**Product brief: driverless floor scrubber-dryer**

**Who and why**
- A rental firm hires it out by the week to factories and car parks. Strangers use it, and it gets knocked, badly rinsed and trucked about.
- It sweeps, scrubs and dries a hall alone; staff can also drive it by hand, riding at the back.

**Work**
- At least 3,500 m²/h in theory, at 6 km/h or less.
- Loose dirt gathered from a strip at least 1,000 mm wide.
- At least 110 L of clean water; the dirty side holds all of it.
- 24 V; 4.5 hours per charge at a mean 1,700 W.
- Ramps of 10% with water aboard.

**Size and mass**
- At most 1,600 long, 1,300 wide over everything and 1,500 mm high.
- Turns round in a 2.3 m aisle.
- At most 450 kg dry, for the firm's tail lifts.

**Hard use**
- 1,300 N against the bumper; 300 N at a squeegee tip; 200 N from a foot on the lower side.
- 250 N m at the root of whatever the rider stands on.
- Wet floors and detergent all day.

**Safety**
- IEC 63327. Stops when its front touches something.

**Docking (existing docks)**
- Two charging strips, 108 x 25 mm, on the centre line, 296 and 337 mm above the floor; 60 A.
- Water coupling on the centre line at 400 mm.

**Upkeep**
- Scrub brushes and squeegee come off without tools.
- One person opens it to reach the battery, with 200 N or less.

**Volume, cost, maker**
- 200 a year. Build cost €16,000; tooling €250,000 in all.
- The maker builds cleaning machines and has its own metal shop. Large plastic tools are bought in. Its deburring drum takes pieces up to 300 mm long.

**Design reasoning**

**1. Loads from the hall**
I take 425 kg dry and 170 kg of water, 595 kg in all. A 10% ramp asks 595 x 9.81 x 0.10 = 584 N, and rolling at 2% adds 117 N. On a 250 mm drive wheel that is 701 x 0.125 = 88 N m. A 25.6 V, 375 Ah lithium iron phosphate pack holds 9.6 kWh, or 5.6 h at 1,700 W when new.

**2. One wheel drives and steers**
Two driven rear wheels with a front castor also turn on the spot, but need two traction gearmotors with brakes. One steered drive wheel and a small 200 W servo do the same job, which serves the cost aim, though brakes on the rear wheels take back some of the saving.
- The wheel stands 680 mm ahead of the axle. At right angles, the machine turns about the axle's middle; the bumper corner sweeps a radius of 1,045 mm.
- The 800 W wheel drive, 28:1, gives 64 N m steadily and 160 N m at peak. It runs at 107 rpm, or 1.4 m/s.
- Turning the tyre at rest, with half the mass on it and friction of 0.7, takes about 0.7 x 2,920 x 0.076/√8 = 55 N m. The servo gives 60 N m, 150 at peak, through 60:1 and a 90:18 gear pair.
- The kingpin runs in two 6207 bearings. A screw in a slot of the gear ends the travel at ±95°.

**3. Water moves up, not sideways**
Tanks side by side would move 126 kg about 0.45 m across a three-wheeler as it works: 556 N m onto one rear wheel. One tank with a bladder saves room, but hirers won't rinse it. So clean water lies low around the battery, and dirty water goes above.
- Both tanks are rotomoulded HDPE: hollow and seamless, from tools that suit 200 a year.
- Dirty water rises to outlets 1.0 m above the floor. The blower's 0.16 bar equals 1.6 m of water.
- That vacuum pushes on the dry room's roof with 0.456 x 0.625 m x 16 kPa = 4.6 kN. Hence a 9 mm wall and four moulded pillars; the lower tank has 6 mm.

**4. Two discs between the wheels**
A single 800 mm disc doesn't fit in the 680 mm between axle and steered wheel. Two 400 mm discs, 406 mm apart, scrub 806 mm.
- The deck's 43 kg and two springs press with about 86 kg. Each disc then needs roughly 422 N x 0.3 x 0.15 m = 19 N m; its motor gives 24.
- Four equal links keep the deck level. The actuator's upper pin rides in slots, so the deck follows the floor.
- Two sprung side brooms sweep dirt inward and yield by 14°.

**5. A squeegee that survives kerbs**
The blades span about 1,056 mm, 125 more than the scrubbed path on each side.
- A 10% ramp foot lifts the rear blade, 412 mm behind the axle, by 41 mm. The linkage floats 43.
- The beam is rolled aluminium bar, 45 x 30 mm. A 300 N snag bends it at the knob: 300 x 352 / 10,125 = 10 MPa.
- Two knobs clamp it in open notches, so a harder hit pulls it off.

**6. Steel takes the knocks**
Tanks as structure would save the frame, but HDPE creeps under steady load. I weld a 6 mm floor plate to two 60 x 40 x 3 rails. Half the weight, spread over 680 mm, gives 248 N m and about 29 MPa in each.
- The rear panel folds down as the rider's step, 191 mm above the floor. If the rider steps on at one side, one of the two legs beside its notch may take all 250 N m. A 5 mm plate would then see 372 MPa; the 8 mm plate sees 250,000 / 1,717 = 146 MPa. S355 leaves a margin of 2.4, S235 only 1.6.
- Two gussets carry that load to a cross tube.
- The 4 mm side skirts see about 37 MPa in bending and 22 in twist under 200 N. They swing open by hand to let the brushes out.

**7. Getting at the battery**
The upper body tips back 70° on two hinges. It weighs about 57 kg, or 350 N m about them. Two 350 N gas springs on a 169 mm lever give at least 118 N m. Its nose, 1.384 m out, then lifts with at most 168 N.
- The signal loom loops near the hinge. The big hoses lie in arches 1,020 mm long, where the tipped body takes 900.
- The drive wheel's cable has a free loop of 430 mm; full lock takes 370.

**8. Seeing and stopping**
A lidar on top looks over the whole body; one in the nose would be blind behind. Four depth cameras and eight sonar heads cover the near field ahead and to the sides. The stop button takes torque off the drivers, drops the contactor and sets the brake. A pressure edge lines the bumper.

**Making, at 200 a year**
- Frame, deck and linkage: laser-cut plate and sawn tube, welded, then powder coated or zinc plated. No dedicated press tools.
- Pins, housing and hubs: turned. Steering gears: hobbed C45.
- Console and flank panels: vacuum-formed ABS, so the large covers need only cheap one-sided tools.
- Turret, camera pods, sensor panel and hand wheel: injection moulded in ABS, small enough for modest tools.
- Hose clips: sintered PA12, no tool.
- Edges that hands meet: short pieces are tumbled. Skirts, side door, rear panel, deck plate, bulkhead, squeegee straps, drip cover, battery bridge and gear guard exceed the drum's 300 mm and are brushed. The bumper's shelf and bar, whose ends stand out beside the nose, still need this.
- Bought: battery, motors, actuators, drivers, sensors, bearings, wheels, brushes, hoses.

**Assembly**
1. Weld and coat the frame; hang rear panel and skirts.
2. Fit rear wheels, steering head and drive unit.
3. Bolt on the leak-tested lower tank, nose and safety edge.
4. Hang squeegee, deck and brooms.
5. Fit pumps and the gas springs' lower ends; lower in the battery, then its electronics bridge and drip cover.
6. Equip the upper body on the bench, hinge it on, tip it and connect the springs.

**Service**
- Brushes pull off magnets; two knobs free the squeegee, and its hose has a pull-off cuff.
- The debris basket lifts out under the tank lid.
- Drain the dirty tank before tipping: the springs carry only part of even the empty body's weight. A catch must hold the body shut until then. That is missed: where it grips and how a hand frees it have to be worked out.
- The springs also brake the body's fall. Its surplus of 350 - 118 = 232 N m puts 232 / 0.169 / 2 = 686 N on each, so they are bought with 700 N of damping at 30 mm/s inward. The nose then comes down at about 0.25 m/s.

**Check against the brief**
The model below lacks the body's catch, the rear brakes, touch sensing on the nose, a rider's presence switch, stiffer tank flanks, the squeegee's deeper sink, the step's stronger hinge lugs and the bumper's brushed edges, which all hold up its release, and the stronger wheel drive, which does so only if the buyer's ramps are long.
- Output: met, 1.4 m/s x 0.806 m, about 4,000 m²/h at 5 km/h.
- Swept strip: met in width, about 1,150 mm. Dirt too coarse for the front blade's notches, 6 x 10 mm, stays on the floor. Is the buyer's coarser? Then a hopper has to be worked out.
- Water: met, 126 L clean and 170 L dirty.
- Run time at 24 V: met on paper, also as the battery ages. Replaced at 80%, it must start at 1,700 x 4.5 / 0.8 / 25.6 = 374 Ah; 300 Ah would last 4.5 h only when new, and save 17 kg. The 375 Ah must fit the case as drawn, as bridge, pumps and disc motors stand close around it; the supplier has to confirm that.
- Ramp: torque met, 88 of 160 N m, but above the steady 64, so short ramps only; longer ones, at 450 kg dry with 170 kg of water and a 90 kg rider, take 88 x 710 / 595 = 105 N m. That needs a drive of 800 x 105 / 64 = 1,310 W that still turns clear of the discs, and a stronger motor controller. How long are the buyer's? Grip when wet: to be tested.
- Size: met with the step up, about 1,420 long, 1,160 wide and 1,316 mm high. With it down, the length is 1,006 + 722 = 1,728 mm: missed, if the buyer's limit also holds for riding. The panel must then lose 128 mm.
- Aisle: met, 2 x 1.045 = 2.09 m.
- Mass: 425 kg estimated; to be weighed. All that the model still lacks must share the last 25 kg.
- Bumper, 1,300 N: met by estimate, about 108 MPa in the bar and in the equally thick shelf where they join. At their ends the load spreads to one side only, which makes it 217 MPa in 6 mm S355; 5 mm would see 312. The shelf's overhang beside the rail sees about 90.
- Squeegee tip: met in the beam, 10 MPa where 6061-T6 yields at about 240. To be tested: the worst pivot bush, estimated at 21 MPa, and the grip of the nearer knob, which must hold 300 x 561 / 209 = 805 N in its open notch.
- Foot on the side: met by calculation, 37 MPa in the skirt and 200 x 370 / 514 x 202 / 640 = 45 in the stop behind it; S235 yields at 235.
- Rider's step: met by estimate with the weight centred, when the panel sees 73 MPa, the gussets about 70 and the four hinge lugs 250,000 / 4 / 523 = 120 at their pin holes. Missed at one side: a leg that takes it all sees 146, but its two lugs see 239, and S235 yields at 235. The lugs must be S355, which leaves a margin of 1.5. To be tested: stepping on at one side, and the 6 mm bulkhead round the hinge lugs.
- Driving by hand: hand wheel and toggle are drawn, but nothing that stops the drive when the rider steps off. That switch has to be worked out.
- Wet floors and detergent: to be tested.
- IEC 63327 and stopping on touch: to be tested. The safety edge, 1,160 mm wide, covers the brooms' 1,150. But it feels only what lies 136 to 194 mm above the floor, so touch is missed where a shelf or tailboard overhangs it: the nose needs sensing too.
- Dock: heights met, strips at 296 and 337 mm, water at 400; 60 A met by 16 mm² cable and a 100 A contactor. Contact isn't shown: the safety edge stands 24 mm ahead of the strips, and stops the drive when pressed. How far do the buyer's docks reach out?
- Upkeep: met, no tools for brushes or squeegee; 168 N to open. The battery then still lies under a screwed cover and bridge.
- Build cost and tooling: not costed, which must be done before release. The single drive, rotomoulded tanks and laser-cut frame serve them.

**Trade-offs**
- At the top of a 10% ramp the floor behind falls away by 41 mm, but the squeegee sinks only 19, so it leaves a wet strip there: drying is missed. People can slip on that, so it must sink 41 too and tilt with the slope, or its curved beam grounds at the ends first; linkage and actuator have to be worked out.
- The brooms have no lift, so they touch the floor in transit too.
- A safety edge that hugged the nose would leave the brooms 92 mm bare on each side, and the squeegee too. So it runs as wide as the brooms, and its corners sweep a radius of √(302² + 703²) + 279 = 1,045 mm instead of 1,012.
- A 90 kg rider takes about 810 N off the drive wheel; ramps with a rider need a test. That wheel has the only brake, so braking with a rider on a ramp is missed: the rear wheels need brakes too, whose torque, seat and hand release have to be worked out.
- At full vacuum the dirty tank's flanks may move some 16 mm, by estimate. The side panels and their cameras ride on them, so this stays open: ribs or more pillars have to be worked out.

design.py (build123d, millimetres) builds the pieces and their assembly, and ends with product, the parts list, where each made piece names the folder of its shop programs. Its other words: bodies: what moves as one, the first standing still; joins: how the copies of a body hold; joints: a tree, each at 0 in the pose drawn; stops: copies that meet at the end of a range; loops: pins that close a linkage; couples: gears, screws, belts and cables; rolls: how it runs on the floor; springs: their two ends; cables: drawn only; order: each copy with the way it comes from, and how far; show: about six seconds of the product at work; along: threaded on before the wire is fixed; carries: the load of its use; yearly: how many are made in a year; spec: the ratings, loads, sizes and flows of such a product; drives: what moves each axis; tools: tool points with their payload. Part 1 of 5:

FILE: design.py
"""Driverless floor scrubber-dryer. x to its right, y forward, z up; the datum lies on the floor under the middle of the rear axle."""

from bisect import bisect
from contextlib import contextmanager, suppress
from copy import deepcopy
from functools import cache
from math import acos, atan2, ceil, comb, cos, degrees, hypot, pi, radians, sin, tan

from build123d import *
from build123d.topology.three_d import BRepOffsetAPI_MakeThickSolid


UP, DOWN, RIGHT, LEFT, FORE, AFT = (0, 0, 1), (0, 0, -1), (1, 0, 0), (-1, 0, 0), (0, 1, 0), (0, -1, 0)
SIDES = (-1, 1)
CUT, KEEP = Mode.SUBTRACT, Mode.INTERSECT
CLEAR = {3: 3.4, 4: 4.5, 5: 5.5, 6: 6.6, 8: 9, 10: 11, 12: 13.5}  # ISO 273, medium
INSERT = {4: (10, 16, 16), 6: (14, 22, 20), 8: (18, 26, 22)}  # blind spin-weld bosses: thread, (body, 90 degree head, length)

# Body. Control rows of the dome: z, half width, y of the nose, y of the tail, fullness across and along in front, and behind
DOME = [
    (655, 466, 976, -402, 2.4, 8.6, 4.5, 3.9),
    (830, 457, 898, -380, 2.7, 9.0, 4.4, 4.1),
    (1045, 428, 880, -378, 2.6, 7.2, 4.4, 4.3),
    (1120, 405, 860, -285, 2.6, 5.8, 3.9, 3.9),
    (1138, 248, 465, -170, 2.3, 3.2, 3.0, 3.0),
    (1166, 70, 165, 25, 2.0, 2.0, 2.0, 2.0),
]
WAIST_Y, UPPER_Z, LOWER_Z, LEG_Z = 95, DOME[0][0], 650, 163
TANK_WALL, RECOVERY_WALL, NOSE_WALL, LID_WALL, COVER_WALL, COVER_GAP = 6, 9, 6, 5, 3, 0.8
EDGE_R, RECOVERY_R, NOSE_R = 10, 13, 8
RIM_FILL, CORNER_FILL = 0.04, 0.03  # powder gathers in the rim and in the other corners, by these shares of the wall
DRAFT = tan(radians(2))  # on the deep cores of both tanks, and so on the sides of the rear recess
BAY_X, BAY_Y, RECESS_Z, ARCH_R, ARCH_Y = 282, -335, 566, 160, -168
SADDLE_X, SADDLE_Y, SADDLE_Z = 240, (410, 600), 590  # the tank's two sides join here, under a trough for the cables
POCKET_X, POCKET_Y, POCKET_Z, FILLER_RISE, FILLER_L = -350, (330, 404, 656), (544, 420), 30, 64  # filler and detergent can behind the door
FLANK_X, FLANK_Y, NOSE_Y = 450, (185, 410), 750
CAVITY_X, CAVITY_Y, CAVITY_Z, WELL_Y = 228, (-262, 700), 830, 75  # dry room under the recovery tank
# Four moulded pillars prop that room's roof against the lid's seat. At the blower's full 0.16 bar the roof rises 6 mm; the tank buckles at over twice that.
PROPS, PROP_D, PROP_PARTING = ((125, 390), (146, 614)), 56, 1032
TUNNEL_X, TUNNEL_Y, TUNNEL_Z = 46, (815, 888), (742, 964)  # behind the sensor panel
HINGE_X, HINGE_Y, HINGE_Z, HINGE_W, HINGE_SEAT_Y, TIP_ANGLE = 196, -408, 652.5, 84, -386, 70
LEAF_PITCH, LEAF_REACH, HINGE_TUBE, BACKING = 52, 23, (12, 2.5), (80, 24, 6)  # the lower leaves are bolted right through the tank
GROOVE_Y, HOSE_D, HOSE_X, HOSE_Y, HOSE_Z, HOSE_R, HOSE_END_X, OUTLET_Y = -310, 52, -342, -342, 929, 95, 248, -250
CAP_Z, CAP_SEAT_Y = 697, -368
LID_Z, LID_GAP, HATCH_Y, HATCH_D, GASKET_T = 1045, 3, 520, 250, 3
LID = [(0, 706, 700), (218, 668, 190), (336, 505, 260), (336, 235, 35), (176, 218, 35), (96, 306, 150), (0, 342, 130)]  # x, y, corner radius
CONSOLE = [(0, -339), (150, -336), (266, -322), (270, -240), (263, -120), (246, 0), (216, 110), (164, 205), (92, 284), (0, 318)]
CONSOLE_TILT, CONSOLE_RISE = 18, 12
FLANK_FRONT = [(466, 400, 660), (458, 345, 770), (436, 235, 915), (405, 150, 1005), (355, 82, 1075)]
FLANK_BACK = [(333, 10, 1093), (326, -90, 1092), (325, -185, 1067), (334, -243, 1030), (388, -202, 990), (427, -95, 935), (445, 12, 862), (458, 111, 764), (466, 190, 660)]
FLANK_SCREWS = [(338, -222, 1040), (338, -100, 1083), (432, 196, 935), (445, 32, 870), (464, 366, 684), (464, 200, 682)]
POD_AT, POD_SIZE, POD_EYE, POD_LOOK = (372, 8, 984), (88, 150, 94), (445, 47, 983), (0.72, 0.69, -0.05)
TURRET_Y, TURRET_Z, TURRET_H, TURRET_D, LIDAR_D, LIDAR_H = 88, 1182, 76, (208, 146), 110, 58
SCREEN_AT, SCREEN_TILT, SCREEN_SIZE, SCREEN_WINDOW = (0, -161, 1142), 19, (252, 160), (228, 136)
REAR_LIGHT_X, REAR_LIGHT_Z, FRONT_LIGHT_X, FRONT_LIGHT_Z, LIGHT_W = 236, 1020, 420, 603, 32
SONAR_X, SONAR_Y, SONAR_Z, SONAR_PITCH, SONAR_D = 188, 782, 529, 30, 19
BEZEL, BEZEL_W, BEZEL_WEB = (38, 72, 2), 5, 0.4
CONTACT_Z, CONTACT_SIZE, PORT_Z = (296, 337), (108, 25, 6), 400
CAMERA_SIZE, CAMERA_PITCH, PLUG_SLOT, SPACERS, HANDLE_RISE = (62, 22, 14), 44, (20, 10), (2, 16), 3
FULL_Z, FILLED_Z, EMPTY_Z, SUMP_Z = 915, 598, 230, 192  # 170 L dirty, 126 L clean, 3 L left; the outlet
FLOAT_Y, FLOAT_Z, FLOAT_SEAT, SEAL_T, SEAL_GAP, SEAL_STOP = 62, 95, 160, 6, 4, 12
BROW_SIZE, TURRET_WALL, FLANGE_T, BOSS_D, PILOT_D = (26, 76, 42), 3.5, 4, 8.4, 3.4
CORNER_R, RIB_ROOT_R = COVER_WALL / 2, 0.8  # inside corners of the ABS mouldings
SHUT_OFF = tan(radians(4))  # lean of a window's edge, where the mould's halves shut on each other
CONDUIT_D, CONDUIT_WALL, CONDUIT_L, CONDUIT_MITRE = 20, 2, 188, 35

# Frame
FLOOR_Z, FLOOR_T, LUG_T, DOUBLER_T = 300, 6, 8, 10
UNDER_Z = FLOOR_Z - FLOOR_T
TUBE_W, TUBE_H, TUBE_T, TUBE_R, RAIL_X, RAIL_Y = 40, 60, 3, 5, 310, (-150, 845)
RAIL_Z = UNDER_Z - TUBE_H
CROSS_Y, FRONT_CROSS_Y, AXLE_D, AXLE_T, AXLE_X = (0, 530), 780, 42, 4, 386
BULKHEAD_Y, BULKHEAD_T, NOTCH_X, HOOD_X, HOOD_R, HOOD_T = -313, 6, 106, 92, 78, 2
PANEL_Y, PANEL_T, PANEL_X, PANEL_Z, PANEL_AXIS, KNUCKLE_X, KNUCKLE_W, MAGNET_AT = -335, 8, 267, (186, 550), (-345, 173), 205, 90, (199, 468)
PANEL_HOLE, GUSSET_X = (215, 432), 184
KNUCKLE_BAR, KNUCKLE_RISE = (2 * (PANEL_Y - PANEL_AXIS[0]), 60, 3), 19
BUMPER_Y, BUMPER_Z, BUMPER_T, BUMPER_ARCS, EDGE_Z, EDGE_T = 972, 134, 6, ((2200, 8.9), (245, 75.1)), 165, 34  # from the middle: radius, angle; as wide as the brooms
SKIRT_X, SKIRT_T, DOOR_T, DOOR_MAGNET, FOOT_T, BRACKET_T = 456, 4, 2, (16, 4.5), 2.5, 4
SKIRT_Y, SKIRT_Z, SKIRT_BLOCK_H, SKIRT_CATCH, SKIRT_TAP = 690, 240, 46, (176, 92), (8, 22)  # each skirt swings out on a post, to let its brush out
EDGE_BREAK = 0.3  # on the cut edges that a hand meets, where the piece is too long for the tumbler

# Running gear
WHEEL_D, WHEEL_W, WHEEL_X = 260, 80, 396
WHEEL_BEARING, WHEEL_SEATS, SEAT_GRIP = (25, 52, 15), (4, 38), 0.015  # 6205 in K7 seats
KING_Y, KING_BEARING, HOUSING_H, HOUSING_FLANGE = 680, (35, 72, 17), 96, 14  # 6207
DRIVE_D, DRIVE_W, FORK_Z, FORK_T, FORK_X = 250, 76, 262, 12, 50
DRIVE_LEAD_X = 112  # the wheel drive's cable rises here, clear of the cross tube at full right lock
TOE_Y, TOE_Z, FORK_SWEEP = 121, (20, 60), 215  # a guard before and behind the tyre steers with it, 205 behind the safety edge
STEER_LOCK, LOCK_R, LOCK_PLAY = 95, 88, 0.5  # a screw in the frame ends the steering, in a slot of the gear
MODULE, GEAR_TEETH, PINION_TEETH, GEAR_T, PINION_T, BACKLASH, COLLAR_D, PINION_DROP = 2.5, 90, 18, 15, 19, 0.2, 50, 9
# Two pilots in holes of one plate set the gears' centres within 0.25; their backlash allows 0.55.
HOUSING_PILOT, MOTOR_PILOT, PILOT_PLAY, CROWN_SPIGOT = 84, 50, 0.15, (44, 7)  # the kingpin stands out under the crown for a 6 mm fillet weld
CROWN_D, GUARD_X, GUARD_HALF, GUARD_DROP = 200, (-121, 176), 121, 28
PINION_KEY, HUB_KEY, KINGPIN_TAP, STUB_THREAD = (5, 9.3), (6, 12.8), (12, 30), (16, 22.5)  # DIN 6885 keyways: width, reach; threads: size, length

# Deck, brooms and squeegee
LINK_L, LINK_R, PIVOT_D, BUSH_D, FORK_GAP = 220, 13, 10, 12, 40
TRAIL_EYE, TRAIL_T, TRAIL_PIVOT_D, TRAIL_BUSH_D = 18, 10, 16, 18  # a snag of 300 N at a tip gives 21 MPa in the worst bush
LINKAGES = {"deck": ("Link", "Pivot bush", "Shoulder screw 10x10", LUG_T + 2), "squeegee": ("Trail link", "Trail bush", "Shoulder screw 16x12", TRAIL_T + 2)}
DISC_X, DISC_Y, DISC_D, HUB_Z, HUB_H, DECK_Z, DECK_T, DECK_X = 203, 320, 400, 58, 30, 97, 5, 420
GIMBAL_Z, GIMBAL_TILT = -23, 2  # each brush rocks both ways on its centre, as far as the rim of the hub
# Each lift runs on past the touch of the floor, and its upper pin then rides in slots, so that deck and squeegee follow the floor.
# The deck weighs 43 kg. Two springs on its pin add 425 N at work, for a brush load of 86 kg, and 1,050 N at the end of the slot, 28 further.
# The squeegee trails far behind the axle, so the foot of a ramp lifts it: its slots let it rise 43, and sink 19.
DECK_TRAVEL, DECK_FLOAT, DECK_PRESS, TRAIL_TRAVEL, TRAIL_FLOAT, SHOE, SHOE_BORE = (-35, 80), 45, 17, (-9, 26), 30, (22, 16, 3), 9.86
DECK_LINK_X, DECK_ROOT, DECK_DROOP, LINK_GAP, DECK_RAM, SPRING_LEAN = 90, (60, 160), 10.5, 60, ((340, 455), (340, 125)), 16
BROOM_D, BROOM_H, ARM_PIVOT, ARM_L, ARM_ANGLE, ARM_YIELD, ARM_Z, PAD_T = 350, 75, (310, 500), 178, 32, 14, 210, 15
BROOM_CASE, BROOM_NECK, BROOM_TILT, ARM_KINK = 82, 10, 3, 100  # the broom dips in front, so that it sweeps inward only
SHIM_T, SHIMS = 6, 3  # as the bristles wear, shims move from under the broom to above it
SWING_Y, SWING_ANGLE, SWING_Z, BLOCK_H, SWING_BORE = -60, 6, 215.6, 76, 23  # the rear wheels, close ahead of the blades, bound the swing
STAY_DROP, SWING_STOP = 20, (25, 20, 12)
TRAIL_ROOT, TRAIL_DROOP, TRAIL_RAM = (-105, 105), 7, ((-120, 228), (-292, 108))
# The beam rolls on a pin to follow the floor. The upper pivots are clamped in slots, which set the pitch of the blades by 2 degrees each way.
ROLL_Y, ROLL_Z, ROLL_GAP, ROLL_BLOCK, ROLL_ANGLE, PITCH_SLOT = -259, 68, 60, (30, 57.8), 2, 4
SPRING_L, ANCHOR_D, ANCHOR_L, ANCHOR_GROOVES, SLEEVE_D, SLEEVE_L = 104, 8, 30, (12, 21), 20, 14
TAB_T, TAB_W, TAB_REACH, HOOK_HOLE = 3, 19.7, 17, 6  # a deck spring hooks into a tab at each end, its wire's centre this far from the tab's screw
COILS = {"Return spring": (18, 2.5, 24, 86), "Deck spring": (28, 4, 16, 102)}  # outside, wire, coils, free length: 3.8 and 11.8 N/mm
BEAM_Y, BEAM_R, BEAM_Z, BEAM_ANGLE, BLADE_ANGLE, BLADE_T, STRAP_T = 348, (711, 756), (16, 46), 40.5, 44, 4, 1.5
KNOB_ANGLE, CASTER_ANGLE, ROLLER_ANGLE, CASTER_R, CASTER_H, ROLLER_D, NECK_X, NECK_H, THROAT_D = 8.2, 28, 38.5, 809, 66, 84, 20, 108, 30
# The blades are drawn straight, just touching. At work they lean until the castors land; washers on the stems set this as they wear
BLADE_LEAN, CASTER_SHIMS, CASTER_T = 4, (2, 4), 5

# Battery and electronics
BATTERY_X, BATTERY_Y, BATTERY_H, BRIDGE_X, BRIDGE_Z, BRIDGE_T, PILLAR_H = 205, (-190, 215), 320, 212, 633, 4, 120
POLE_X, POLE_Z = (150, 185), 560
BOARD_AT, BOARD_SIZE, BOARD_T, STANDOFF_H = (-112, -118), (150, 100), 1.6, 10
BOARD_R, BOARD_ROW = 3, 42
BOARD_POWER, BOARD_SIGNALS = {"SUPPLY": 55, "PUMP": 34, "DOSING": 14, "VALVE": -6, "LIGHT": -26}, {"STOP": 56, "CAN": 36, "EMPTY": -34, "SONAR": -54}  # x of each plug
STRUT_X, STRUT_ENDS = 266, ((60, 335), (-170, 625))
UNITS = {  # name: x, y, z, (width, depth, height), grams, what is bought
    "Traction driver": (115, 150, BRIDGE_Z, (110, 90, 50), 900, "brushless traction controller 24 V 40 A, 120 A peak, brake output, safe torque off and safe direction, CAN"),
    "Brush driver": (-30, 150, BRIDGE_Z, (110, 90, 50), 1100, "scrubber motor controller 24 V: 3 x 40 A, 2 x 8 A, 2 reversing 10 A, safe torque off, CAN"),
    "Steering driver": (-146, 150, BRIDGE_Z, (50, 90, 35), 300, "servo drive 24 V 12 A, 30 A peak, safe torque off, CAN"),
    "Computer": (-110, 25, BRIDGE_Z, (150, 110, 55), 1500, "fanless navigation computer 24 V 60 W, Ethernet, 4 USB, CAN, 24 V inputs and outputs"),
    "Converter": (50, 25, BRIDGE_Z, (70, 100, 32), 450, "isolated DC-DC converter 24 V to 24 V 200 W with input fuse and remote on"),
    "Contactor": (155, 45, BRIDGE_Z, (50, 60, 60), 500, "DC contactor 200 A, coil 24 V, with mirror contact"),
    "Precharge relay": (60, -50, BRIDGE_Z, (50, 30, 30), 90, "precharge relay 24 V with a 10 ohm 50 W resistor and a 5 A fuse"),
    "Main fuse": (155, -25, BRIDGE_Z, (50, 30, 30), 120, "bolt-down fuse 175 A 32 V in holder"),
    "Safety relay": (12, -118, BRIDGE_Z, (45, 90, 55), 250, "configurable two-channel safety relay 24 V with reset and feedback inputs, six safe outputs"),
    "Fuse box": (122, -115, BRIDGE_Z, (110, 90, 44), 650, "fuse box 32 V with a live, a switched and a minus bar: 125, 80, 80, 60, 15 and 15 A"),
    "Charge contactor": (-170, 838, FLOOR_Z, (50, 60, 60), 400, "DC contactor 100 A, coil 24 V"),
    "Router": (-170, 690, FLOOR_Z, (60, 80, 28), 250, "4G and UWB router with Ethernet switch 24 V 6 W"),
    "Inertial unit": (-110, -49, BRIDGE_Z, (24, 30, 16), 40, "inertial sensor 24 V 1 W, CAN"),
    "Strainer": (-176, -262, FLOOR_Z, (56, 56, 100), 250, "water strainer 80 mesh with bowl and shut-off cock, 13 mm barbs"),
    "Water pump": (-58, -262, FLOOR_Z, (120, 62, 66), 900, "diaphragm pump 24 V 40 W 5 L/min, 13 mm barbs"),
    "Dosing pump": (228, -262, FLOOR_Z, (70, 50, 54), 250, "peristaltic dosing pump 24 V 6 W"),
    "Junction box": (-60, WELL_Y, 960, (110, 70, 34), 260, "sealed sensor hub 24 V 3 W: Ethernet, USB and 8 inputs"),
    "Water valve": (-85, 265, FLOOR_Z, (36, 36, 62), 200, "solenoid valve 24 V 8 W, shut without power, two outlets"),
}


# ---------------------------------------------------------------- Places and features


def at(x, y, z, way=UP, across=None):
    """A place whose z axis points the given way."""
    way = Vector(way).normalized()
    across = Vector(across or (FORE if abs(way.X) > 0.9 else RIGHT))
    return Plane((x, y, z), x_dir=across - way * across.dot(way), z_dir=way).location


def axis_of(place):
    return Plane(place).z_dir


def raised(places, by):
    return [p * Pos(0, 0, by) for p in places]


def ring(pcd, count, z=0, start=0, on=Location()):
    return [on * Rot(0, 0, start + 360 * k / count) * Pos(pcd / 2, 0, z) for k in range(count)]


def each(parents, places):
    return [a * b for a in parents for b in places]


def seen_from(parent, places):
    return [parent.inverse() * p for p in places]


def ears(name):
    return [Pos(s * (UNITS[name][3][0] / 2 + 7), 0) for s in SIDES]


def mirrored(half):
    """The whole of an outline whose right half is given."""
    return [*half, *((-p[0], *p[1:]) for p in reversed(half) if p[0])]


def outline(points):
    """A face through corners (u, v) or (u, v, radius)."""
    area = sum(a[0] * b[1] - a[1] * b[0] for a, b in zip(points, [*points[1:], points[0]]))
    with BuildSketch() as sketch:
        Polygon(*[p[:2] for p in points[:: 1 if area > 0 else -1]], align=None)
        for u, v, radius in (p for p in points if len(p) == 3):
            fillet(sketch.vertices().sort_by_distance((u, v, 0))[0], radius)
    return sketch.face()


def oblong(w, h, r):
    return outline([(-w / 2, -h / 2, r), (w / 2, -h / 2, r), (w / 2, h / 2, r), (-w / 2, h / 2, r)])


def plate(shape, low, high, plane=Plane.XY, mode=Mode.ADD):
    """Extrudes a face or a list of corners between two heights over a plane."""
    plane = Plane(plane) if isinstance(plane, Location) else plane
    extrude(plane.offset(low) * (outline(shape) if isinstance(shape, list) else shape), high - low, dir=plane.z_dir, mode=mode)


def block(x0, x1, y0, y1, z0, z1, r=0, on=Plane.XY, mode=Mode.ADD):
    plate([(*p, r) if r else p for p in ((x0, y0), (x1, y0), (x1, y1), (x0, y1))], z0, z1, on, mode)


def boss(d, low, high, places=(Location(),), mode=Mode.ADD):
    with Locations(*raised(places, (low + high) / 2)):
        Cylinder(d / 2, high - low, mode=mode)


def bore(d, low, high, places=(Location(),)):
    boss(d, low, high, places, CUT)


def turned(profile, on=Location(), mode=Mode.ADD):
    """Revolves corners (diameter, z) or (diameter, z, radius) about z."""
    revolve(on * (Plane.XZ * outline([(p[0] / 2, *p[1:]) for p in profile])), Axis(on.position, axis_of(on)), mode=mode)


def hexagon(flats, low, high, mode=Mode.ADD):
    plate([(flats / 3**0.5 * cos(k * pi / 3), flats / 3**0.5 * sin(k * pi / 3)) for k in range(6)], low, high, mode=mode)


def sharp_edges(part, way):
    """The edges where two faces meet in a sharp ridge (way 1) or hollow (way -1)."""
    normals = {}
    for face in part.faces():
        for edge in face.edges():
            normals.setdefault(edge, []).append(face.normal_at(edge @ 0.5))
    return ShapeList(edge for edge, both in normals.items() if way * both[0].cross(both[-1]).dot(edge % 0.5) > 0.3)


def inside_corners(part):
    return sharp_edges(part, -1)


def break_edges(sheet, t, size):
    """Chamfers the outline of a sheet of thickness t on both sides. Size 0 leaves it as it comes off the laser."""
    if size:
        chamfer(sharp_edges(sheet.part, 1).filter_by(lambda e: not e.is_closed and abs(e.length - t) > 0.001), size)


def pebble(x0, x1, y0, y1, z0, z1, r, grow=0):
    """A box with all edges round: a core of a rotational mould. Grown by the wall, it gives the inside."""
    solid = Solid.make_box(x1 - x0 + 2 * grow, y1 - y0 + 2 * grow, z1 - z0 + 2 * grow, Plane((x0 - grow, y0 - grow, z0 - grow)))
    return solid.fillet(r + grow, solid.edges())


def widened(face, by):
    return Face(face.outer_wire().offset_2d(by)) if by else face


def core(face, plane, low, high, r, grow=0):
    """The same for any smooth outline."""
    with BuildPart() as part:
        plate(widened(face, grow), low - grow, high + grow, plane)
        ends = part.faces().filter_by(plane)
        fillet(ends.edges(), r + grow)
    return part.part


def drafted_core(face, half, level, r, grow=0):
    """A core with this side view. It has this half width at that level, and narrows upward."""
    with BuildPart() as part:
        plate(widened(face, grow), -2 * half, 2 * half, Plane.YZ)
        plate(mirrored([(half + grow + (level - z) * DRAFT, z) for z in (-100, 1400)]), -1100, 1100, Plane.XZ, KEEP)
        fillet(part.faces().filter_by(lambda f: abs(f.normal_at().X) > 0.9).edges(), r + grow)
    return part.part


# ---------------------------------------------------------------- The sculpted skin


def level(t):
    """The dome's row at t, from 0 at its foot to 1 under the turret."""
    n = len(DOME) - 1
    weights = [comb(n, k) * t**k * (1 - t) ** (n - k) for k in range(n + 1)]
    return [sum(w * v for w, v in zip(weights, column)) for column in zip(*DOME)]


LEVELS = [level(k / 1000) for k in range(1001)]
LEVELS.insert(0, [a - 120 * (b - a) for a, b in zip(*LEVELS[:2])])
HEIGHTS = [row[0] for row in LEVELS]


def in_plan(row, x, y):
    end, across, along = (row[2], *row[4:6]) if y > WAIST_Y else (row[3], *row[6:8])
    return abs(x / row[1]) ** across + abs((y - WAIST_Y) / (end - WAIST_Y)) ** along < 1


def in_dome(x, y, z):
    k = max(bisect(HEIGHTS, z), 1)
    if k == len(LEVELS):
        return False
    share = (z - HEIGHTS[k - 1]) / (HEIGHTS[k] - HEIGHTS[k - 1])
    return in_plan([a + share * (b - a) for a, b in zip(LEVELS[k - 1], LEVELS[k])], x, y)


def in_hull(x, y, z):
    return in_plan(DOME[0], x, y)


def crossing(inside, low, high):
    for _ in range(32):
        middle = (low + high) / 2
        low, high = (middle, high) if inside(middle) else (low, middle)
    return low


def to_skin(point, way, inside=in_dome, depth=60):
    """How far the skin lies from a point, going out that way."""
    (x, y, z), (dx, dy, dz) = point, way
    while not inside(x - depth * dx, y - depth * dy, z - depth * dz) and depth < 600:
        depth += 20
    return crossing(lambda s: inside(x + s * dx, y + s * dy, z + s * dz), -depth, 600)


def on_skin(point, way, out=0, inside=in_dome):
    """The place where a line meets the skin, square to it."""
    plane = Plane(at(*point, way))
    a, b, c = (p + plane.z_dir * to_skin(p, plane.z_dir, inside) for p in (plane.origin, plane.origin + plane.x_dir / 100, plane.origin + plane.y_dir / 100))
    return at(*a, (b - a).cross(c - a)) * Pos(0, 0, out)


def plan_point(row, turn):
    x, y = row[1] * sin(turn), abs((row[2] if cos(turn) > 0 else row[3]) - WAIST_Y) * cos(turn)
    s = crossing(lambda s: in_plan(row, s * x, WAIST_Y + s * y), 0.9, 1.5)
    return Vector(s * x, WAIST_Y + s * y, row[0])


def girth(t, inset, upright=False, count=64):
    """The closed curve round the body at t, inset square to the skin."""
    points, row, above = [], level(t), level(t + 0.001)
    for k in range(count):
        turn = 2 * pi * (k / count + 3 / 8)
        point = plan_point(row, turn)
        rise = Vector(UP) if upright else plan_point(above, turn) - point
        point -= rise.cross(plan_point(row, turn + 0.001) - plan_point(row, turn - 0.001)).normalized() * inset
        if t == 0:
            point += rise * ((row[0] + (0 if upright else inset) - point.Z) / rise.Z)
        points.append(Vector(point.X, point.Y, row[0] - inset) if t == 1 else point)
    return Wire([Edge.make_spline(points[::-1], periodic=True, parameters=list(range(count + 1)))])


@cache
def dome(inset=0):
    return Solid.make_loft([girth(k / 16, inset) for k in range(17)])


def hull(low, high, inset=0):
    """The upright wall of the lower body."""
    return Solid.extrude(Pos(0, 0, low - UPPER_Z) * Face(girth(0, inset, upright=True)), (0, 0, high - low))


def ease(t):
    t = min(max(t, 0), 1)
    return t * t * (3 - 2 * t)


def facet(height, u, v, out=0):
    """Point and normal of a formed sheet over (u, v) of its tool."""
    normal = Vector(height(u, v) - height(u + 0.2, v), height(u, v) - height(u, v + 0.2), 0.2).normalized()
    return Vector(u, v, height(u, v)) + normal * out, normal


def under_sheet(height, trim, out=0, pitch=20, margin=12):
    """All that lies under a formed sheet, a little wider than its trim line."""
    box = trim.bounding_box()
    us, vs = ([low - margin + k * (size + 2 * margin) / n for k in range(n + 1)] for low, size in ((box.min.X, box.size.X), (box.min.Y, box.size.Y)) for n in [ceil((size + 2 * margin) / pitch)])
    top = Shell.make_loft([Wire([Edge.make_spline([facet(height, u, v, out)[0] for v in vs], parameters=vs)]) for u in us]).face()
    return Solid.extrude(top, (0, 0, -400))


def formed(height, trim, low, high, pitch=20):
    """A sheet between two distances from its tool, trimmed along the pull."""
    plate(trim, -250, 150)
    add(under_sheet(height, trim, high, pitch), mode=KEEP, clean=False)
    add(under_sheet(height, trim, low, pitch), mode=CUT, clean=False)


def flat_on(plane, point):
    return tuple(plane.to_local_coords(Vector(point)))[:2]


def sheet_place(plane, height, point, out):
    """The place on a formed sheet that lies over a point of the skin."""
    origin, normal = facet(height, *flat_on(plane, point), out)
    return plane.location * at(*origin, normal)


# The console stands proud of the tank, with flat seats for the turret and the screen.
CONSOLE_PLANE = Plane(Pos(0, 0, 1150) * Rot(CONSOLE_TILT, 0, 0))
CONSOLE_EDGE = [flat_on(CONSOLE_PLANE, on_skin((x, y, 1000), UP).position) for x, y in mirrored(CONSOLE)]
TURRET, SCREEN = Pos(0, TURRET_Y, TURRET_Z), Pos(*SCREEN_AT) * Rot(SCREEN_TILT, 0, 0)
SEATS = [(Plane(TURRET), 0, 0, TURRET_D[0] / 2 + 6, 45), (Plane(SCREEN), SCREEN_SIZE[0] / 2 - 4, SCREEN_SIZE[1] / 2 - 4, 10, 28)]  # plane, half sizes, corner, blend


@cache
def console_trim():
    return Face(Wire([Edge.make_spline([Vector(p) for p in points]) for points in (CONSOLE_EDGE[2:-1], CONSOLE_EDGE[-2:] + CONSOLE_EDGE[:3])]))


@cache
def console_rim():
    edge = console_trim().edges().sort_by(SortBy.LENGTH)[-1]
    return [(*tuple(edge @ (k / 160))[:2], *tuple(edge % (k / 160))[:2]) for k in range(161)]


@cache
def console_height(u, v):
    foot, pull = CONSOLE_PLANE.origin + CONSOLE_PLANE.x_dir * u + CONSOLE_PLANE.y_dir * v, CONSOLE_PLANE.z_dir
    x, y, dx, dy = min(console_rim(), key=lambda p: (p[0] - u) ** 2 + (p[1] - v) ** 2)
    inward, ahead = dx * (v - y) - dy * (u - x), v - CONSOLE_EDGE[0][1]
    height = to_skin(foot, pull) + COVER_GAP + CONSOLE_RISE * ease(inward / 34) * (0.3 * ease(ahead / 36) + 0.7 * ease((ahead - 50) / 110))
    for seat, half_w, half_h, corner, blend in SEATS:
        flat = ((seat.origin - foot).dot(seat.z_dir) - COVER_WALL - 0.1) / pull.dot(seat.z_dir)
        spot = foot + pull * flat - seat.origin
        beyond = hypot(max(abs(spot.dot(seat.x_dir)) - half_w, 0), max(abs(spot.dot(seat.y_dir)) - half_h, 0)) - corner
        height += (flat - height) * (1 - ease(beyond / blend))
    return height


def on_console(x, y, z, out=0.15):
    return sheet_place(CONSOLE_PLANE, console_height, (x, y, z), COVER_WALL + out)


FLANK_PLANES = {s: Plane(at(s * 430, 70, 900, (s * 0.87, -0.12, 0.48), (0, s * 0.8, -s * 0.6))) for s in SIDES}
FACE_PLANE = Plane(at(0, 912, 835, FORE, LEFT))


def flank_height(side):
    plane = FLANK_PLANES[side]
    return lambda u, v: to_skin(plane.origin + plane.x_dir * u + plane.y_dir * v, plane.z_dir) + COVER_GAP


def on_flank(side, point, out=0.05):
    return sheet_place(FLANK_PLANES[side], flank_height(side), (side * point[0], *point[1:]), COVER_WALL + out)


def face_height(u, v):
    return to_skin(FACE_PLANE.origin + FACE_PLANE.x_dir * u + FACE_PLANE.y_dir * v, FACE_PLANE.z_dir) + COVER_GAP


def on_nose(x, z, out=0.05):
    return on_skin((x, 850, z), FORE, out, in_hull)


def on_bay(side, y, z):
    return at(side * (BAY_X + (LOWER_Z - z) * DRAFT), y, z, (-side, 0, -DRAFT))


def on_well(x, z):
    return at(x, WELL_Y + (CAVITY_Z - z) * DRAFT, z, (0, -1, -DRAFT))


# Where things are fixed to the body. Each place lies on the face that is drilled, its z axis pointing out.
STOP_BUTTON, KEY_SWITCH, PUSH_BUTTON = on_console(-178, 26, 1160), on_console(-202, -122, 1142), on_console(-202, -191, 1122)
TOGGLE, HELM, LIGHT_CLIP = on_console(194, -52, 1154), on_console(198, -182, 1124), on_console(0, -333, 996, 0.03)
LIGHT_LEAD = on_console(-60, -318, REAR_LIGHT_Z)
CONSOLE_FIX = [on_console(s * x, y, z, 0.05) for s in SIDES for x, y, z in ((252, -292, 1030), (120, 150, 1170))]
TURRET_FIX, LIDAR_FIX = ring(84, 3, start=90), ring(80, 3, start=-90)
SCREEN_FIX = [Pos(s * (SCREEN_SIZE[0] / 2 - 5), t * 50) for s in SIDES for t in SIDES]
FLANK_FIX = {s: [on_flank(s, p) for p in FLANK_SCREWS] for s in SIDES}
MARKERS = {s: on_flank(s, (465, 280, 686), 0.1) for s in SIDES}
POD_EYES = {s: at(s * POD_EYE[0], *POD_EYE[1:], (s * POD_LOOK[0], *POD_LOOK[1:]), (-s * 0.2, 0.25, 1)) for s in SIDES}
CONDUITS = {s: at(s * (CAVITY_X - 10), -30, 1000, (s, 0, 0), (0, s, 0)) for s in SIDES}  # pod cables cross the tank here
NOSE_EYES = [at(0, 862, 944, FORE), at(0, 906, 876, (0, 0.92, -0.4))]
CAMERA_FIX = [at(s * CAMERA_PITCH / 2, 0, -CAMERA_SIZE[2], DOWN) for s in SIDES]
SPEAKER, *FACE_BOSSES = each([FACE_PLANE.location], [at(0, -46, 4, DOWN), *(at(s * 30, -77, 12, DOWN) for s in SIDES)])
HANDLE_FEET = [on_skin((-298, y, 1050), UP) for y in (-108, -232)]
HANDLE_SPAN = HANDLE_FEET[0].position - HANDLE_FEET[1].position
HANDLE = Plane((HANDLE_FEET[0].position + HANDLE_FEET[1].position) / 2, x_dir=HANDLE_SPAN, z_dir=Vector(1, 0, 0.42).cross(HANDLE_SPAN)).location * Pos(0, 0, HANDLE_RISE)
HANDLE_FIX = [Pos(s * round(HANDLE_SPAN.length / 2), 0) for s in SIDES]
LEAF_FIX = {t: [at(s * HINGE_X + u * LEAF_PITCH / 2, HINGE_SEAT_Y, HINGE_Z + t * LEAF_REACH, AFT) for s in SIDES for u in SIDES] for t in SIDES}
HOSE_CLIPS = [at(HOSE_X + 14, GROOVE_Y, 822, AFT, DOWN), at(-222, GROOVE_Y, HOSE_Z - 14, AFT, LEFT), at(50, GROOVE_Y, HOSE_Z - 14, AFT, LEFT)]
CLEAN_OUT, DRAIN = at(0, CAP_SEAT_Y, CAP_Z, AFT), at(HOSE_X, OUTLET_Y, UPPER_Z, DOWN)
BLOWER, INLET, FULL_SWITCH = at(75, 540, CAVITY_Z, DOWN), at(-70, 490, CAVITY_Z, DOWN), on_well(100, FULL_Z)
BLOWER_FIX, INLET_FIX = ring(170, 3), ring(74, 3, start=30)
JUNCTION, CAN = on_well(*UNITS["Junction box"][:3:2]), Pos(POCKET_X - 50, sum(POCKET_Y[1:]) / 2, POCKET_Z[1])
JUNCTION_FIX = each([JUNCTION], ears("Junction box"))
STRUT_FIX = [at(s * (STRUT_X - 11), STRUT_ENDS[1][0] + t * 22, UPPER_Z, DOWN) for s in SIDES for t in SIDES]
STRUT_BRACKETS = [Pos(s * STRUT_X, STRUT_ENDS[1][0], UPPER_Z) * Rot(0, 0, 90 - 90 * s) for s in SIDES]
PAD_FIX, NOSE_PADS = [Pos(s * 424, y, LOWER_Z) for s in SIDES for y in (722, 290)], [Pos(s * 200, 924, LOWER_Z) for s in SIDES]  # under the upper body's outer wall
BODY_SWITCH = Pos(-140, 925, LOWER_Z)
SWITCH_LEAD = BODY_SWITCH * at(0, -29, -70, AFT)
FACE_FOOT_FIX, FACE_TOP_FIX = [at(s * 18, 785, UPPER_Z, DOWN) for s in SIDES], [at(s * 18, 866, TUNNEL_Z[0] + 3, DOWN) for s in SIDES]
FACE_STUDS = each([FACE_PLANE.location], [at(s * 30, 70, -23, DOWN) for s in SIDES])
FACE_CABLE_Y = 841
FACE_POSTS = [at(p.position.X, TUNNEL_Y[0], p.position.Z, FORE) for p in FACE_STUDS]
CONSOLE_FEET, HANDLE_SEATS = [raised(CONSOLE_FIX[k::2], -COVER_WALL - 0.1 - h) for k, h in enumerate(SPACERS)], raised(each([HANDLE], HANDLE_FIX), -HANDLE_RISE)
TANK_FIX = [at(s * 370, y, FLOOR_Z, DOWN) for s in SIDES for y in (180, 440, 700)]
DOOR_FIX = [at(-FLANK_X, y, z, LEFT) for y, z in ((705, 600), (705, 450), (376, 480))]
FILLER, TANK_INLET, FILLED_SWITCH = at(POCKET_X, 378, 586, LEFT, UP), at(-150, SADDLE_Y[1] - (LOWER_Z - 420) * DRAFT, 420, (0, 1, -DRAFT)), on_bay(1, 150, FILLED_Z)
TANK_OUTLET, TANK_DRAIN, EMPTY_SWITCH = on_bay(-1, -262, SUMP_Z), on_bay(1, -262, SUMP_Z), on_bay(-1, -225, EMPTY_Z)  # in the tank's two legs
NOSE_FIX = [at(s * x, y, RAIL_Z, DOWN) for s in SIDES for x, y in ((110, 934), (402, 800))]
SONARS = [on_nose(s * SONAR_X + t * SONAR_PITCH / 2, SONAR_Z) for s in SIDES for t in SIDES] + [on_skin((s * 420, SONAR_Y, SONAR_Z + t * SONAR_PITCH / 2), (s, 0, 0), 0.05, in_hull) for s in SIDES for t in SIDES]
SIDE_PLUGS = [on_skin((s * 420, SONAR_Y - 6, 440), (s, 0, 0), 0.05, in_hull) for s in SIDES]
PORT, CONTACTS = at(0, DOME[0][2], PORT_Z, FORE), [at(0, DOME[0][2], z, FORE) for z in CONTACT_Z]
CONTACT_FIX = [Pos(s * 20, 0) for s in SIDES]
LIGHT_STUDS = [at(*on_nose(x, FRONT_LIGHT_Z).position, FORE) for x in (-300, -100, 100, 300)]
SKIN_BOSSES = {6: HANDLE_SEATS, 4: CONSOLE_FEET[0] + CONSOLE_FEET[1] + raised(FLANK_FIX[-1] + FLANK_FIX[1], -COVER_WALL - 0.1)}
RECOVERY_BOSSES = {6: LEAF_FIX[1] + HOSE_CLIPS + STRUT_FIX + FACE_FOOT_FIX + each([BLOWER], BLOWER_FIX) + each([INLET], INLET_FIX), 4: JUNCTION_FIX + FACE_POSTS}
SOLUTION_BOSSES, NOSE_BOSSES = {8: TANK_FIX, 6: PAD_FIX, 4: DOOR_FIX}, {6: NOSE_FIX + NOSE_PADS}


# ---------------------------------------------------------------- Rotomoulded bodies: form(w) is the shape that lies w under the skin


def carve(*cores):
    for one in cores:
        add(one, mode=CUT, clean=False)


def blend(form, edges, radius):
    """Rounds free-form edges with the nearest radius that runs all along them."""
    picked = [k for k, edge in enumerate(form.edges()) if edge in edges]
    for step in range(16):
        with suppress(ValueError):
            solid = deepcopy(form.part)
            every = solid.edges()
            return add(solid.fillet(radius + step / 10, [every[k] for k in picked]), mode=Mode.REPLACE, clean=False)
    raise ValueError(f"no blend of R{radius}")


def grown(form, by):
    """Growing a shape rounds all its edges by as much."""
    grow = BRepOffsetAPI_MakeThickSolid()
    grow.PerformByJoin(form.solid().wrapped, by, 0.001)
    return Solid.cast(grow.Shape())


def moulding(form, wall, holes):
    with BuildPart() as body:
        add(form(0), clean=False)
        carve(form(wall))
        drill(holes)
    return body.part


def hinge_seats(w):
    return [core(Pos(s * HINGE_X, HINGE_Z) * oblong(HINGE_W + 44, 108, 24), Plane.XZ, -HINGE_SEAT_Y, 450, 20, w) for s in SIDES]


def prop_bore(z):
    return PROP_D - 2 * (z - CAVITY_Z) * DRAFT


@cache
def recovery_form(w):
    (back, front), (t0, t1), (sill, top) = CAVITY_Y, TUNNEL_Y, TUNNEL_Z
    low, high = (CAVITY_Z - 500) * DRAFT, (1300 - CAVITY_Z) * DRAFT
    room = outline([(back - low, 500, 45), (front + low, 500, 45), (front, CAVITY_Z, 45), (WELL_Y, CAVITY_Z, 20), (WELL_Y - high, 1300, 45), (back + high, 1300, 45)])
    tunnel = outline([(t0, 600, 12), (t1, 600, 12), (t1, sill, RECOVERY_R + 1), (1000, sill, 12), (1000, top, 12), (t0, top, 12)])
    # The hose groove runs on up under the console's edge, so that the mould draws
    groove = outline([(-480, 600, 20), (-300, 600, 20), (-300, 892, 56), (264, 892, 20), (264, 1100, 20), (-480, 1100, 20)])
    rear = [core(groove, Plane.XZ, -GROOVE_Y, 450, 10, w), core(Pos(0, 670) * oblong(116, 156, 16), Plane.XZ, -CAP_SEAT_Y, 450, 7, w), *hinge_seats(w)]
    hidden = [drafted_core(room, CAVITY_X, CAVITY_Z, 40, w), core(tunnel, Plane.YZ, -TUNNEL_X, TUNNEL_X, 8, w), core(outline(mirrored(LID)), Plane.XY, LID_Z, 1250, 8, w)]
    foot, head = CAVITY_Z - 5, LID_Z + 5
    hidden += [Solid.make_cone(prop_bore(foot) / 2 + w, prop_bore(head) / 2 + w, head - foot, Plane((s * x, y, foot))) for s in SIDES for x, y in PROPS]
    with BuildPart() as form:
        add(dome(w))
        for tool, radius in [*((t, RECOVERY_R + 4) for t in rear), *((t, RECOVERY_R) for t in hidden)]:
            carve(tool)
            blend(form, form.edges(Select.NEW).filter_by(lambda e: e.center().Z > UPPER_Z + w + 1), radius - (1 - CORNER_FILL) * w)
        blend(form, form.faces().sort_by(Axis.Z)[0].edges(), RECOVERY_R - (1 - RIM_FILL) * w)
        carve(*(Solid.make_cylinder(44 + w, 420, Plane((s * 505, 198, 610), z_dir=(-s * 0.03, -0.62, 0.78))) for s in SIDES))  # flutes behind the flank panels
        carve(*(Solid.make_cone(91, 61, 30, Plane((s * 530, 157, UPPER_Z - 12 + w * 2**0.5), x_dir=(s, 0, 0))) for s in SIDES))  # and the bevels at their feet
    return form.part


def make_recovery_tank():
    return moulding(recovery_form, RECOVERY_WALL, recovery_holes())


def cutter(d, depth, countersink=None, free_form=False):
    mouth = [(d, (d - countersink) / 2), (countersink + 6, 3)] if countersink else [(d, 3)]
    tool = round_part((0, -depth), (d, -depth), *mouth, (0, 3)).solid()
    return tool.transform_geometry(Matrix()) if free_form else tool


def drill(holes):
    """Cuts holes (diameter, depth, places) in one go; a countersink may follow, and whether it lies in the sculpted skin."""
    add([place * cutter(d, depth, *sink) for d, depth, places, *sink in holes for place in places], mode=CUT, clean=False)


def boss_seats(bosses, free_form=False):
    return [(body, length, places, head, free_form) for thread, places in bosses.items() for body, head, length in [INSERT[thread]]]


def recovery_holes():
    through = RECOVERY_WALL + 6
    return [
        *boss_seats(RECOVERY_BOSSES),
        *boss_seats(SKIN_BOSSES, free_form=True),
        (HATCH_D, through, [Pos(0, HATCH_Y, LID_Z)]),
        (50, through, [CLEAN_OUT, BLOWER]),
        (44, through, [DRAIN, INLET]),
        (22, through, [FULL_SWITCH]),
        (CONDUIT_D + 0.1, 215, raised(CONDUITS.values(), 210)),
    ]


def make_conduit():
    with BuildPart() as tube:
        boss(CONDUIT_D, 0, CONDUIT_L + CONDUIT_D)
        bore(CONDUIT_D - 2 * CONDUIT_WALL, 0, CONDUIT_L + CONDUIT_D)
        split(bisect_by=Plane(Pos(0, 0, CONDUIT_L) * Rot(-CONDUIT_MITRE, 0, 0)), keep=Keep.BOTTOM)
    return tube.part


def make_hinge_tube():
    d, wall = HINGE_TUBE
    return gasket(d, d - 2 * wall, BAY_Y - HINGE_SEAT_Y)


def make_hinge_backing():
    with BuildPart() as backing:
        plate(oblong(*BACKING[:2], 5), 0, BACKING[2])
        bore(6, 0, BACKING[2], [Pos(s * LEAF_PITCH / 2, 0) for s in SIDES])
    return backing.part


def flank_step(side, w):
    """The front of each flank lies deeper, behind a slanting bevel."""
    top, foot = Vector(0, FLANK_Y[0], LOWER_Z), Vector(0, FLANK_Y[1], FLOOR_Z)
    section = outline([(side * x, *rest) for x, *rest in ((FLANK_X, 0, 20), (FLANK_X + 28, -60), (600, -60), (600, 900), (FLANK_X, 900))])
    return Solid.extrude(at(*top, top - foot) * Pos(0, 0, 200) * widened(section, w), (foot - top) * 3)


def bay_cores(w):
    """The battery bay with the rear recess, and the steering bay. Both are drawn downward."""
    (s0, s1), low, high = SADDLE_Y, LOWER_Z * DRAFT, (800 - LOWER_Z) * DRAFT
    rear = outline([(-500, 0, 30), (s0 + low, 0, 30), (s0 - high, 800, 30), (BAY_Y, 800, 30), (BAY_Y, RECESS_Z, EDGE_R + 5), (-500, RECESS_Z, 30)])
    front = outline([(s1 - low, 0, 30), (900, 0, 30), (900, 800, 30), (s1 + high, 800, 30)])
    return [drafted_core(face, BAY_X, LOWER_Z, 22, w) for face in (rear, front)]


@cache
def solution_shape(w):
    (y0, y1, y2), (shelf, floor) = POCKET_Y, POCKET_Z
    pocket = outline([(y0, 800, 14), (y0, shelf, 14), (y1, shelf, EDGE_R + 5), (y1, floor, 14), (y2, floor, 14), (y2, 800, 14)])
    trough = outline(mirrored([(SADDLE_X, SADDLE_Z, 16), (SADDLE_X + 20, 800)]))
    with BuildPart() as form:
        add(hull(LEG_Z + w, LOWER_Z - w, w))
        block(-500, 500, NOSE_Y - w, 1100, 0, 700, mode=CUT)
        carve(pebble(-700, 700, ARCH_Y, 1200, -200, FLOOR_Z, ARCH_R, w), *bay_cores(w), *(flank_step(s, w) for s in SIDES))
        plate(widened(trough, w), -NOSE_Y, 0, Plane.XZ, CUT)
        carve(core(Pos(HOSE_X, LOWER_Z) * oblong(HOSE_D + 8, 140, 26), Plane.XZ, -OUTLET_Y - 40, 500, 14, w), *hinge_seats(w))
        carve(pebble(400, 520, 560, 660, 618, 800, 10, w))  # finger notch under the upper body
        carve(pebble(-350, 350, ARCH_Y - 6, 60, 0, FLOOR_Z + 3, 8, w), core(pocket, Plane.YZ, -520, POCKET_X, 10, w))  # room for the rails, and the pocket behind the door
    return form.part


@cache
def solution_form(w):
    return grown(solution_shape(EDGE_R), EDGE_R - w)


def solution_holes():
    return [*boss_seats(SOLUTION_BOSSES), (HINGE_TUBE[0] + 0.1, BAY_Y - HINGE_SEAT_Y + 3, LEAF_FIX[-1]), (52, 12, [FILLER]), (22, 12, [TANK_OUTLET, TANK_DRAIN, TANK_INLET, EMPTY_SWITCH, FILLED_SWITCH])]


def make_solution_tank():
    return moulding(solution_form, TANK_WALL, solution_holes())


@cache
def nose_shape(w):
    with BuildPart() as form:
        add(hull(RAIL_Z + w, LOWER_Z - w, w))
        block(-500, 500, -500, NOSE_Y + 2 + w, 0, 700, mode=CUT)
        carve(pebble(-392, 392, 400, 896, -100, 1000, 178, w))
        carve(core(Pos(0, 499) * oblong(250, 94, 28), Plane.XZ, -1050, -934, 12, w))  # docking recess
        carve(pebble(-55, 55, 945, 1050, 626, 750, 10, w))  # finger notch under the upper body
    return form.part


@cache
def nose_form(w):
    return grown(nose_shape(NOSE_R), NOSE_R - w)


def nose_holes():
    behind = lambda places, depth: [p * at(0, 0, -depth, DOWN) for p in places]
    return [
        *boss_seats(NOSE_BOSSES),
        (SONAR_D, 95, SONARS[:4]),
        (SONAR_D, 26, SONARS[4:]),
        (8, 10, LIGHT_STUDS + SIDE_PLUGS),
        (8, 16, [at(s * 380, SONAR_Y - 8, SONAR_Z, (-s, 0, 0)) for s in SIDES] + behind(LIGHT_STUDS[1:2], 80) + [SWITCH_LEAD]),
        (16, 10, [BODY_SWITCH]),
        (26, 90, [PORT]),
        (CLEAR[8], 9, each(CONTACTS, CONTACT_FIX)),
        (22, 12, behind(each(CONTACTS, CONTACT_FIX), 80)),
    ]


def make_nose():
    return moulding(nose_form, NOSE_WALL, nose_holes())


@cache
def lid_form(w):
    with BuildPart() as form:
        plate(widened(outline(mirrored(LID)), -LID_GAP - w), LID_Z + GASKET_T + w, 1250)
        fillet(form.faces().sort_by(Axis.Z)[0].edges(), NOSE_R - w)
        add(dome(w), mode=KEEP, clean=False)
        add(pebble(-56, 56, 452, 506, 1112, 1250, 10, w), mode=CUT, clean=False)  # finger recess
    return form.part


def lid_holes():
    return [(6, 8, [at(250, 400, LID_Z + GASKET_T, DOWN)])]  # vent


def make_tank_lid():
    return moulding(lid_form, LID_WALL, lid_holes())


# ---------------------------------------------------------------- Vacuum-formed covers, each drawn on its tool with the pull along z


def console_window():
    return outline([(*flat_on(CONSOLE_PLANE, (SCREEN * Pos(s * SCREEN_WINDOW[0] / 2, t * SCREEN_WINDOW[1] / 2)).position), 6) for s, t in ((-1, -1), (1, -1), (1, 1), (-1, 1))])


def console_holes():
    holes = [
        (22.3, [STOP_BUTTON, KEY_SWITCH, PUSH_BUTTON, HELM]),  # IEC 60947-5-1 mounting holes
        (12.2, [TOGGLE]),
        (20, [TURRET * Pos(0, -40)]),
        (8, [LIGHT_LEAD]),
        (CLEAR[4], [*CONSOLE_FIX, LIGHT_CLIP, *each([TURRET], TURRET_FIX)]),
        (CLEAR[3], each([SCREEN], SCREEN_FIX)),
    ]
    return [(d, 6, seen_from(CONSOLE_PLANE.location, places)) for d, places in holes]


def make_console():
    with BuildPart() as console:
        formed(console_height, console_trim() - console_window(), 0, COVER_WALL, pitch=9)
        drill(console_holes())
    return console.part


@cache
def flank_trim(side):
    front, back = ([Vector(flat_on(FLANK_PLANES[side], (side * x, y, z))) for x, y, z in points] for points in (FLANK_FRONT, FLANK_FRONT[-1:] + FLANK_BACK))
    return Face(Wire([Edge.make_spline(front), Edge.make_spline(back), Edge.make_line(back[-1], front[0])]))


def flank_holes(side):
    holes = [(CLEAR[4], FLANK_FIX[side]), (8, [MARKERS[side]]), (24, [on_flank(side, tuple(on_skin(CONDUITS[1].position, RIGHT).position))])]
    return [(d, 6, seen_from(FLANK_PLANES[side].location, places)) for d, places in holes]


def make_right_flank_panel():
    with BuildPart() as panel:
        formed(flank_height(1), flank_trim(1), 0, COVER_WALL)
        drill(flank_holes(1))
    return panel.part


def left_hand(part):
    with BuildPart() as left:
        add(part)
        mirror(about=Plane.YZ, mode=Mode.REPLACE)
    return left.part


def make_left_flank_panel():
    return left_hand(make_right_flank_panel())


# ---------------------------------------------------------------- Injection-moulded housings, and the two light bars


def egg(place, a, b, c):
    """An ellipsoid with these half sizes, lofted along its y axis."""
    turns = [radians(k) for k in range(-80, 81, 16)]
    return Solid.make_loft([Wire([Edge.make_ellipse(a * cos(t), c * cos(t), Plane(place * at(0, b * sin(t), 0, FORE, LEFT)))]) for t in turns])


def screw_boss(place, length):
    """A drafted boss that runs back from its seat."""
    turned([(0, 0), (BOSS_D, 0), (BOSS_D + length / 40, -length), (0, -length)], place)


def pilot_holes(places, depth):
    for place in places:
        turned([(0, 0), (PILOT_D, 0), (PILOT_D - depth / 50, -depth), (0, -depth)], place, CUT)

def pod_form(w):
    """The pod's bulge, w under its skin, over the plane of its flank panel; the flat face has the camera's window."""
    centre, eye = seen_from(FLANK_PLANES[1].location, [Pos(*POD_AT) * Rot(-18, -20, -10), POD_EYES[1]])
    with BuildPart() as form:
        add(egg(centre, *(size - w for size in POD_SIZE)))
        block(-200, 200, -200, 200, COVER_WALL - w, 200, on=eye, mode=CUT)
        fillet(form.faces().filter_by(Plane(eye)).edges(), CORNER_R + COVER_WALL - w)
        if not w:
            flare = 2 * SHUT_OFF / axis_of(eye).Z
            loft([Pos(0, 0, rise) * eye * Pos(0, -2) * oblong(*(size - 6 + rise * flare for size in CAMERA_SIZE[:2]), 3) for rise in (0, 8)], mode=CUT)
    return form.part


def pod_seat():
    return under_sheet(flank_height(1), flank_trim(1), COVER_WALL + 0.05, margin=40)


@cache
def make_right_pod():
    with BuildPart() as pod:
        add(pod_form(0))
        add(pod_form(COVER_WALL), mode=CUT)
        add(pod_seat(), mode=CUT)
    return pod.part


def make_left_pod():
    return left_hand(make_right_pod())


def face_trim():
    with BuildSketch() as teardrop:
        with BuildLine():
            side = Line((102, 30), (57, 127))
            corner = TangentArc(side @ 1, (36, 139), tangent=side % 1)
            Line(corner @ 1, (0, 139))
            mirror(about=Plane.YZ)
            ThreePointArc((102, 30), (0, -113), (-102, 30))
        make_face()
    return teardrop.face()


@cache
def face_form(w):
    """All that lies more than w behind the sensor panel's face, with the brow over the floor camera."""
    with BuildPart() as form:
        add(under_sheet(face_height, face_trim(), COVER_WALL - w, margin=30))
        add(egg(Pos(0, 53.5, -23) * Rot(-19, 0, 90) * Rot(0, -90, 0), *(size - w for size in BROW_SIZE)))
        fillet(inside_corners(form.part), CORNER_R + w)
    return form.part


def camera_wells(w):
    """Each well opens along its camera's view below, and along the mould's pull above."""
    width, height, deep = CAMERA_SIZE
    for eye in seen_from(FACE_PLANE.location, NOSE_EYES):
        floor = eye * Pos(0, 0, -deep - w) * oblong(width + 2 * (CORNER_R + w), height + 2 * (CORNER_R + w), 3 + w)
        box = floor.bounding_box()
        top, low = box.max.Y + 2, box.min.Y - 2 + 75 * axis_of(eye).Y
        well = Solid.make_loft([floor.outer_wire(), (Pos(0, (top + low) / 2, box.max.Z + 60) * Rot(0, 0, 180) * oblong(width + 9 + 2 * w, top - low, 4 + w)).outer_wire()], ruled=True)
        yield well.fillet(CORNER_R + w, well.faces().sort_by(Axis.Z)[0].edges())


def make_sensor_panel():
    speaker, *bosses = seen_from(FACE_PLANE.location, [SPEAKER, *FACE_BOSSES, *FACE_STUDS])
    with BuildSketch() as grille:
        SlotOverall(128, 69)
        SlotOverall(125, 66, mode=CUT)
    with BuildPart() as collar:
        turned([(36, 0), (40, 0), (40.6, -30), (35.4, -30)], speaker)
        add(face_form(COVER_WALL / 2), mode=KEEP)
    with BuildPart() as panel:
        extrude(Pos(0, 0, -70) * face_trim(), 120, dir=UP, taper=0.75)
        add(face_form(0), mode=KEEP)
        add(face_form(COVER_WALL), mode=CUT)
        with BuildPart():
            add(list(camera_wells(COVER_WALL)))
            add(face_form(COVER_WALL / 2), mode=KEEP)
        fillet(inside_corners(panel.part), CORNER_R)
        with BuildPart():
            for place in bosses:
                screw_boss(place, 25)
            add(face_form(COVER_WALL / 2), mode=KEEP)
        add(collar.part)
        fillet(inside_corners(panel.part), RIB_ROOT_R)
        with BuildPart(mode=CUT):
            plate(Pos(0, -52) * grille.face(), 0, 50)
            add(face_form(1), mode=CUT)
        with BuildPart(mode=CUT):  # the speaker's collar bridges the slits
            block(-50, 50, -53.5, -50.5, 0, 50)
            block(-0.75, 0.75, -71, -33, 0, 50)
            add(collar.part, mode=CUT)
        add(list(camera_wells(0)), mode=CUT)
        pilot_holes(bosses, 14.5)
        for place in seen_from(FACE_PLANE.location, raised(NOSE_EYES, -CAMERA_SIZE[2])):  # for the overmould of a USB-C plug, 12.35 x 6.5
            plate(oblong(PLUG_SLOT[0], PLUG_SLOT[1] - 8 * axis_of(place).Y, 3), -8, 5, Pos(place.position), CUT)
        for place in seen_from(FACE_PLANE.location, each(NOSE_EYES, CAMERA_FIX)):
            bore(CLEAR[3] + 3 * axis_of(place).Y, -6, 6, [Pos((place * Pos(0, 0, COVER_WALL / 2)).position)])
    return panel.part


def turret_profile(w):
    foot, top = TURRET_D
    return [(foot - 1.8 * w, 0), (foot - 0.2 - 1.8 * w, 2.5 - w / 3), (foot - 14 - 2.1 * w, 11 - w / 2, 20), (top - 1.4 * w, TURRET_H - w, 9 - w), (0, TURRET_H - w)]


POST_CORE = [(0, 16), (4.4, 16), (9, TURRET_H), (0, TURRET_H)]  # the posts are cored from above, under the lidar


def make_turret():
    with BuildPart() as turret:
        turned([(0, 0), *turret_profile(0)])
        turned([(0, 0), *turret_profile(TURRET_WALL)], mode=CUT)
        for place in TURRET_FIX:
            turned([(0, 0), (BOSS_D, 0), (14, TURRET_H - 1), (0, TURRET_H - 1)], place)
            turned(POST_CORE, place, CUT)
        pilot_holes([place * Rot(180, 0, 0) for place in TURRET_FIX], POST_CORE[0][1])
        bore(24, 0, TURRET_H)
        bore(CLEAR[4], 0, TURRET_H, LIDAR_FIX)
    return turret.part


def make_rear_light():
    ends = [flat_on(CONSOLE_PLANE, on_skin((x, -250, REAR_LIGHT_Z), AFT).position) for x in (-REAR_LIGHT_X + 14, 0, REAR_LIGHT_X - 14)]
    with BuildSketch() as lens:
        SlotArc(Edge.make_three_point_arc(*ends), LIGHT_W - 2)
    with BuildPart() as light:
        formed(console_height, lens.face(), COVER_WALL + 0.15, COVER_WALL + 5, pitch=12)
    return light.part


def make_front_light():
    with BuildPart() as light:
        add(hull(FRONT_LIGHT_Z - LIGHT_W / 2, FRONT_LIGHT_Z + LIGHT_W / 2, -7))
        fillet(light.faces().filter_by(Plane.XY).edges(), 5)
        add(hull(500, 700, -0.15), mode=CUT)
        plate(Pos(on_nose(FRONT_LIGHT_X, 0).position.Y + 200, FRONT_LIGHT_Z) * oblong(400, LIGHT_W + 1, 14), -500, 500, Plane.YZ, KEEP)
        for place in LIGHT_STUDS:
            turned([(0, -12), (8, -12), *barb(8, NOSE_WALL + 2.8), (8, 4), (0, 4)], place)
    return light.part
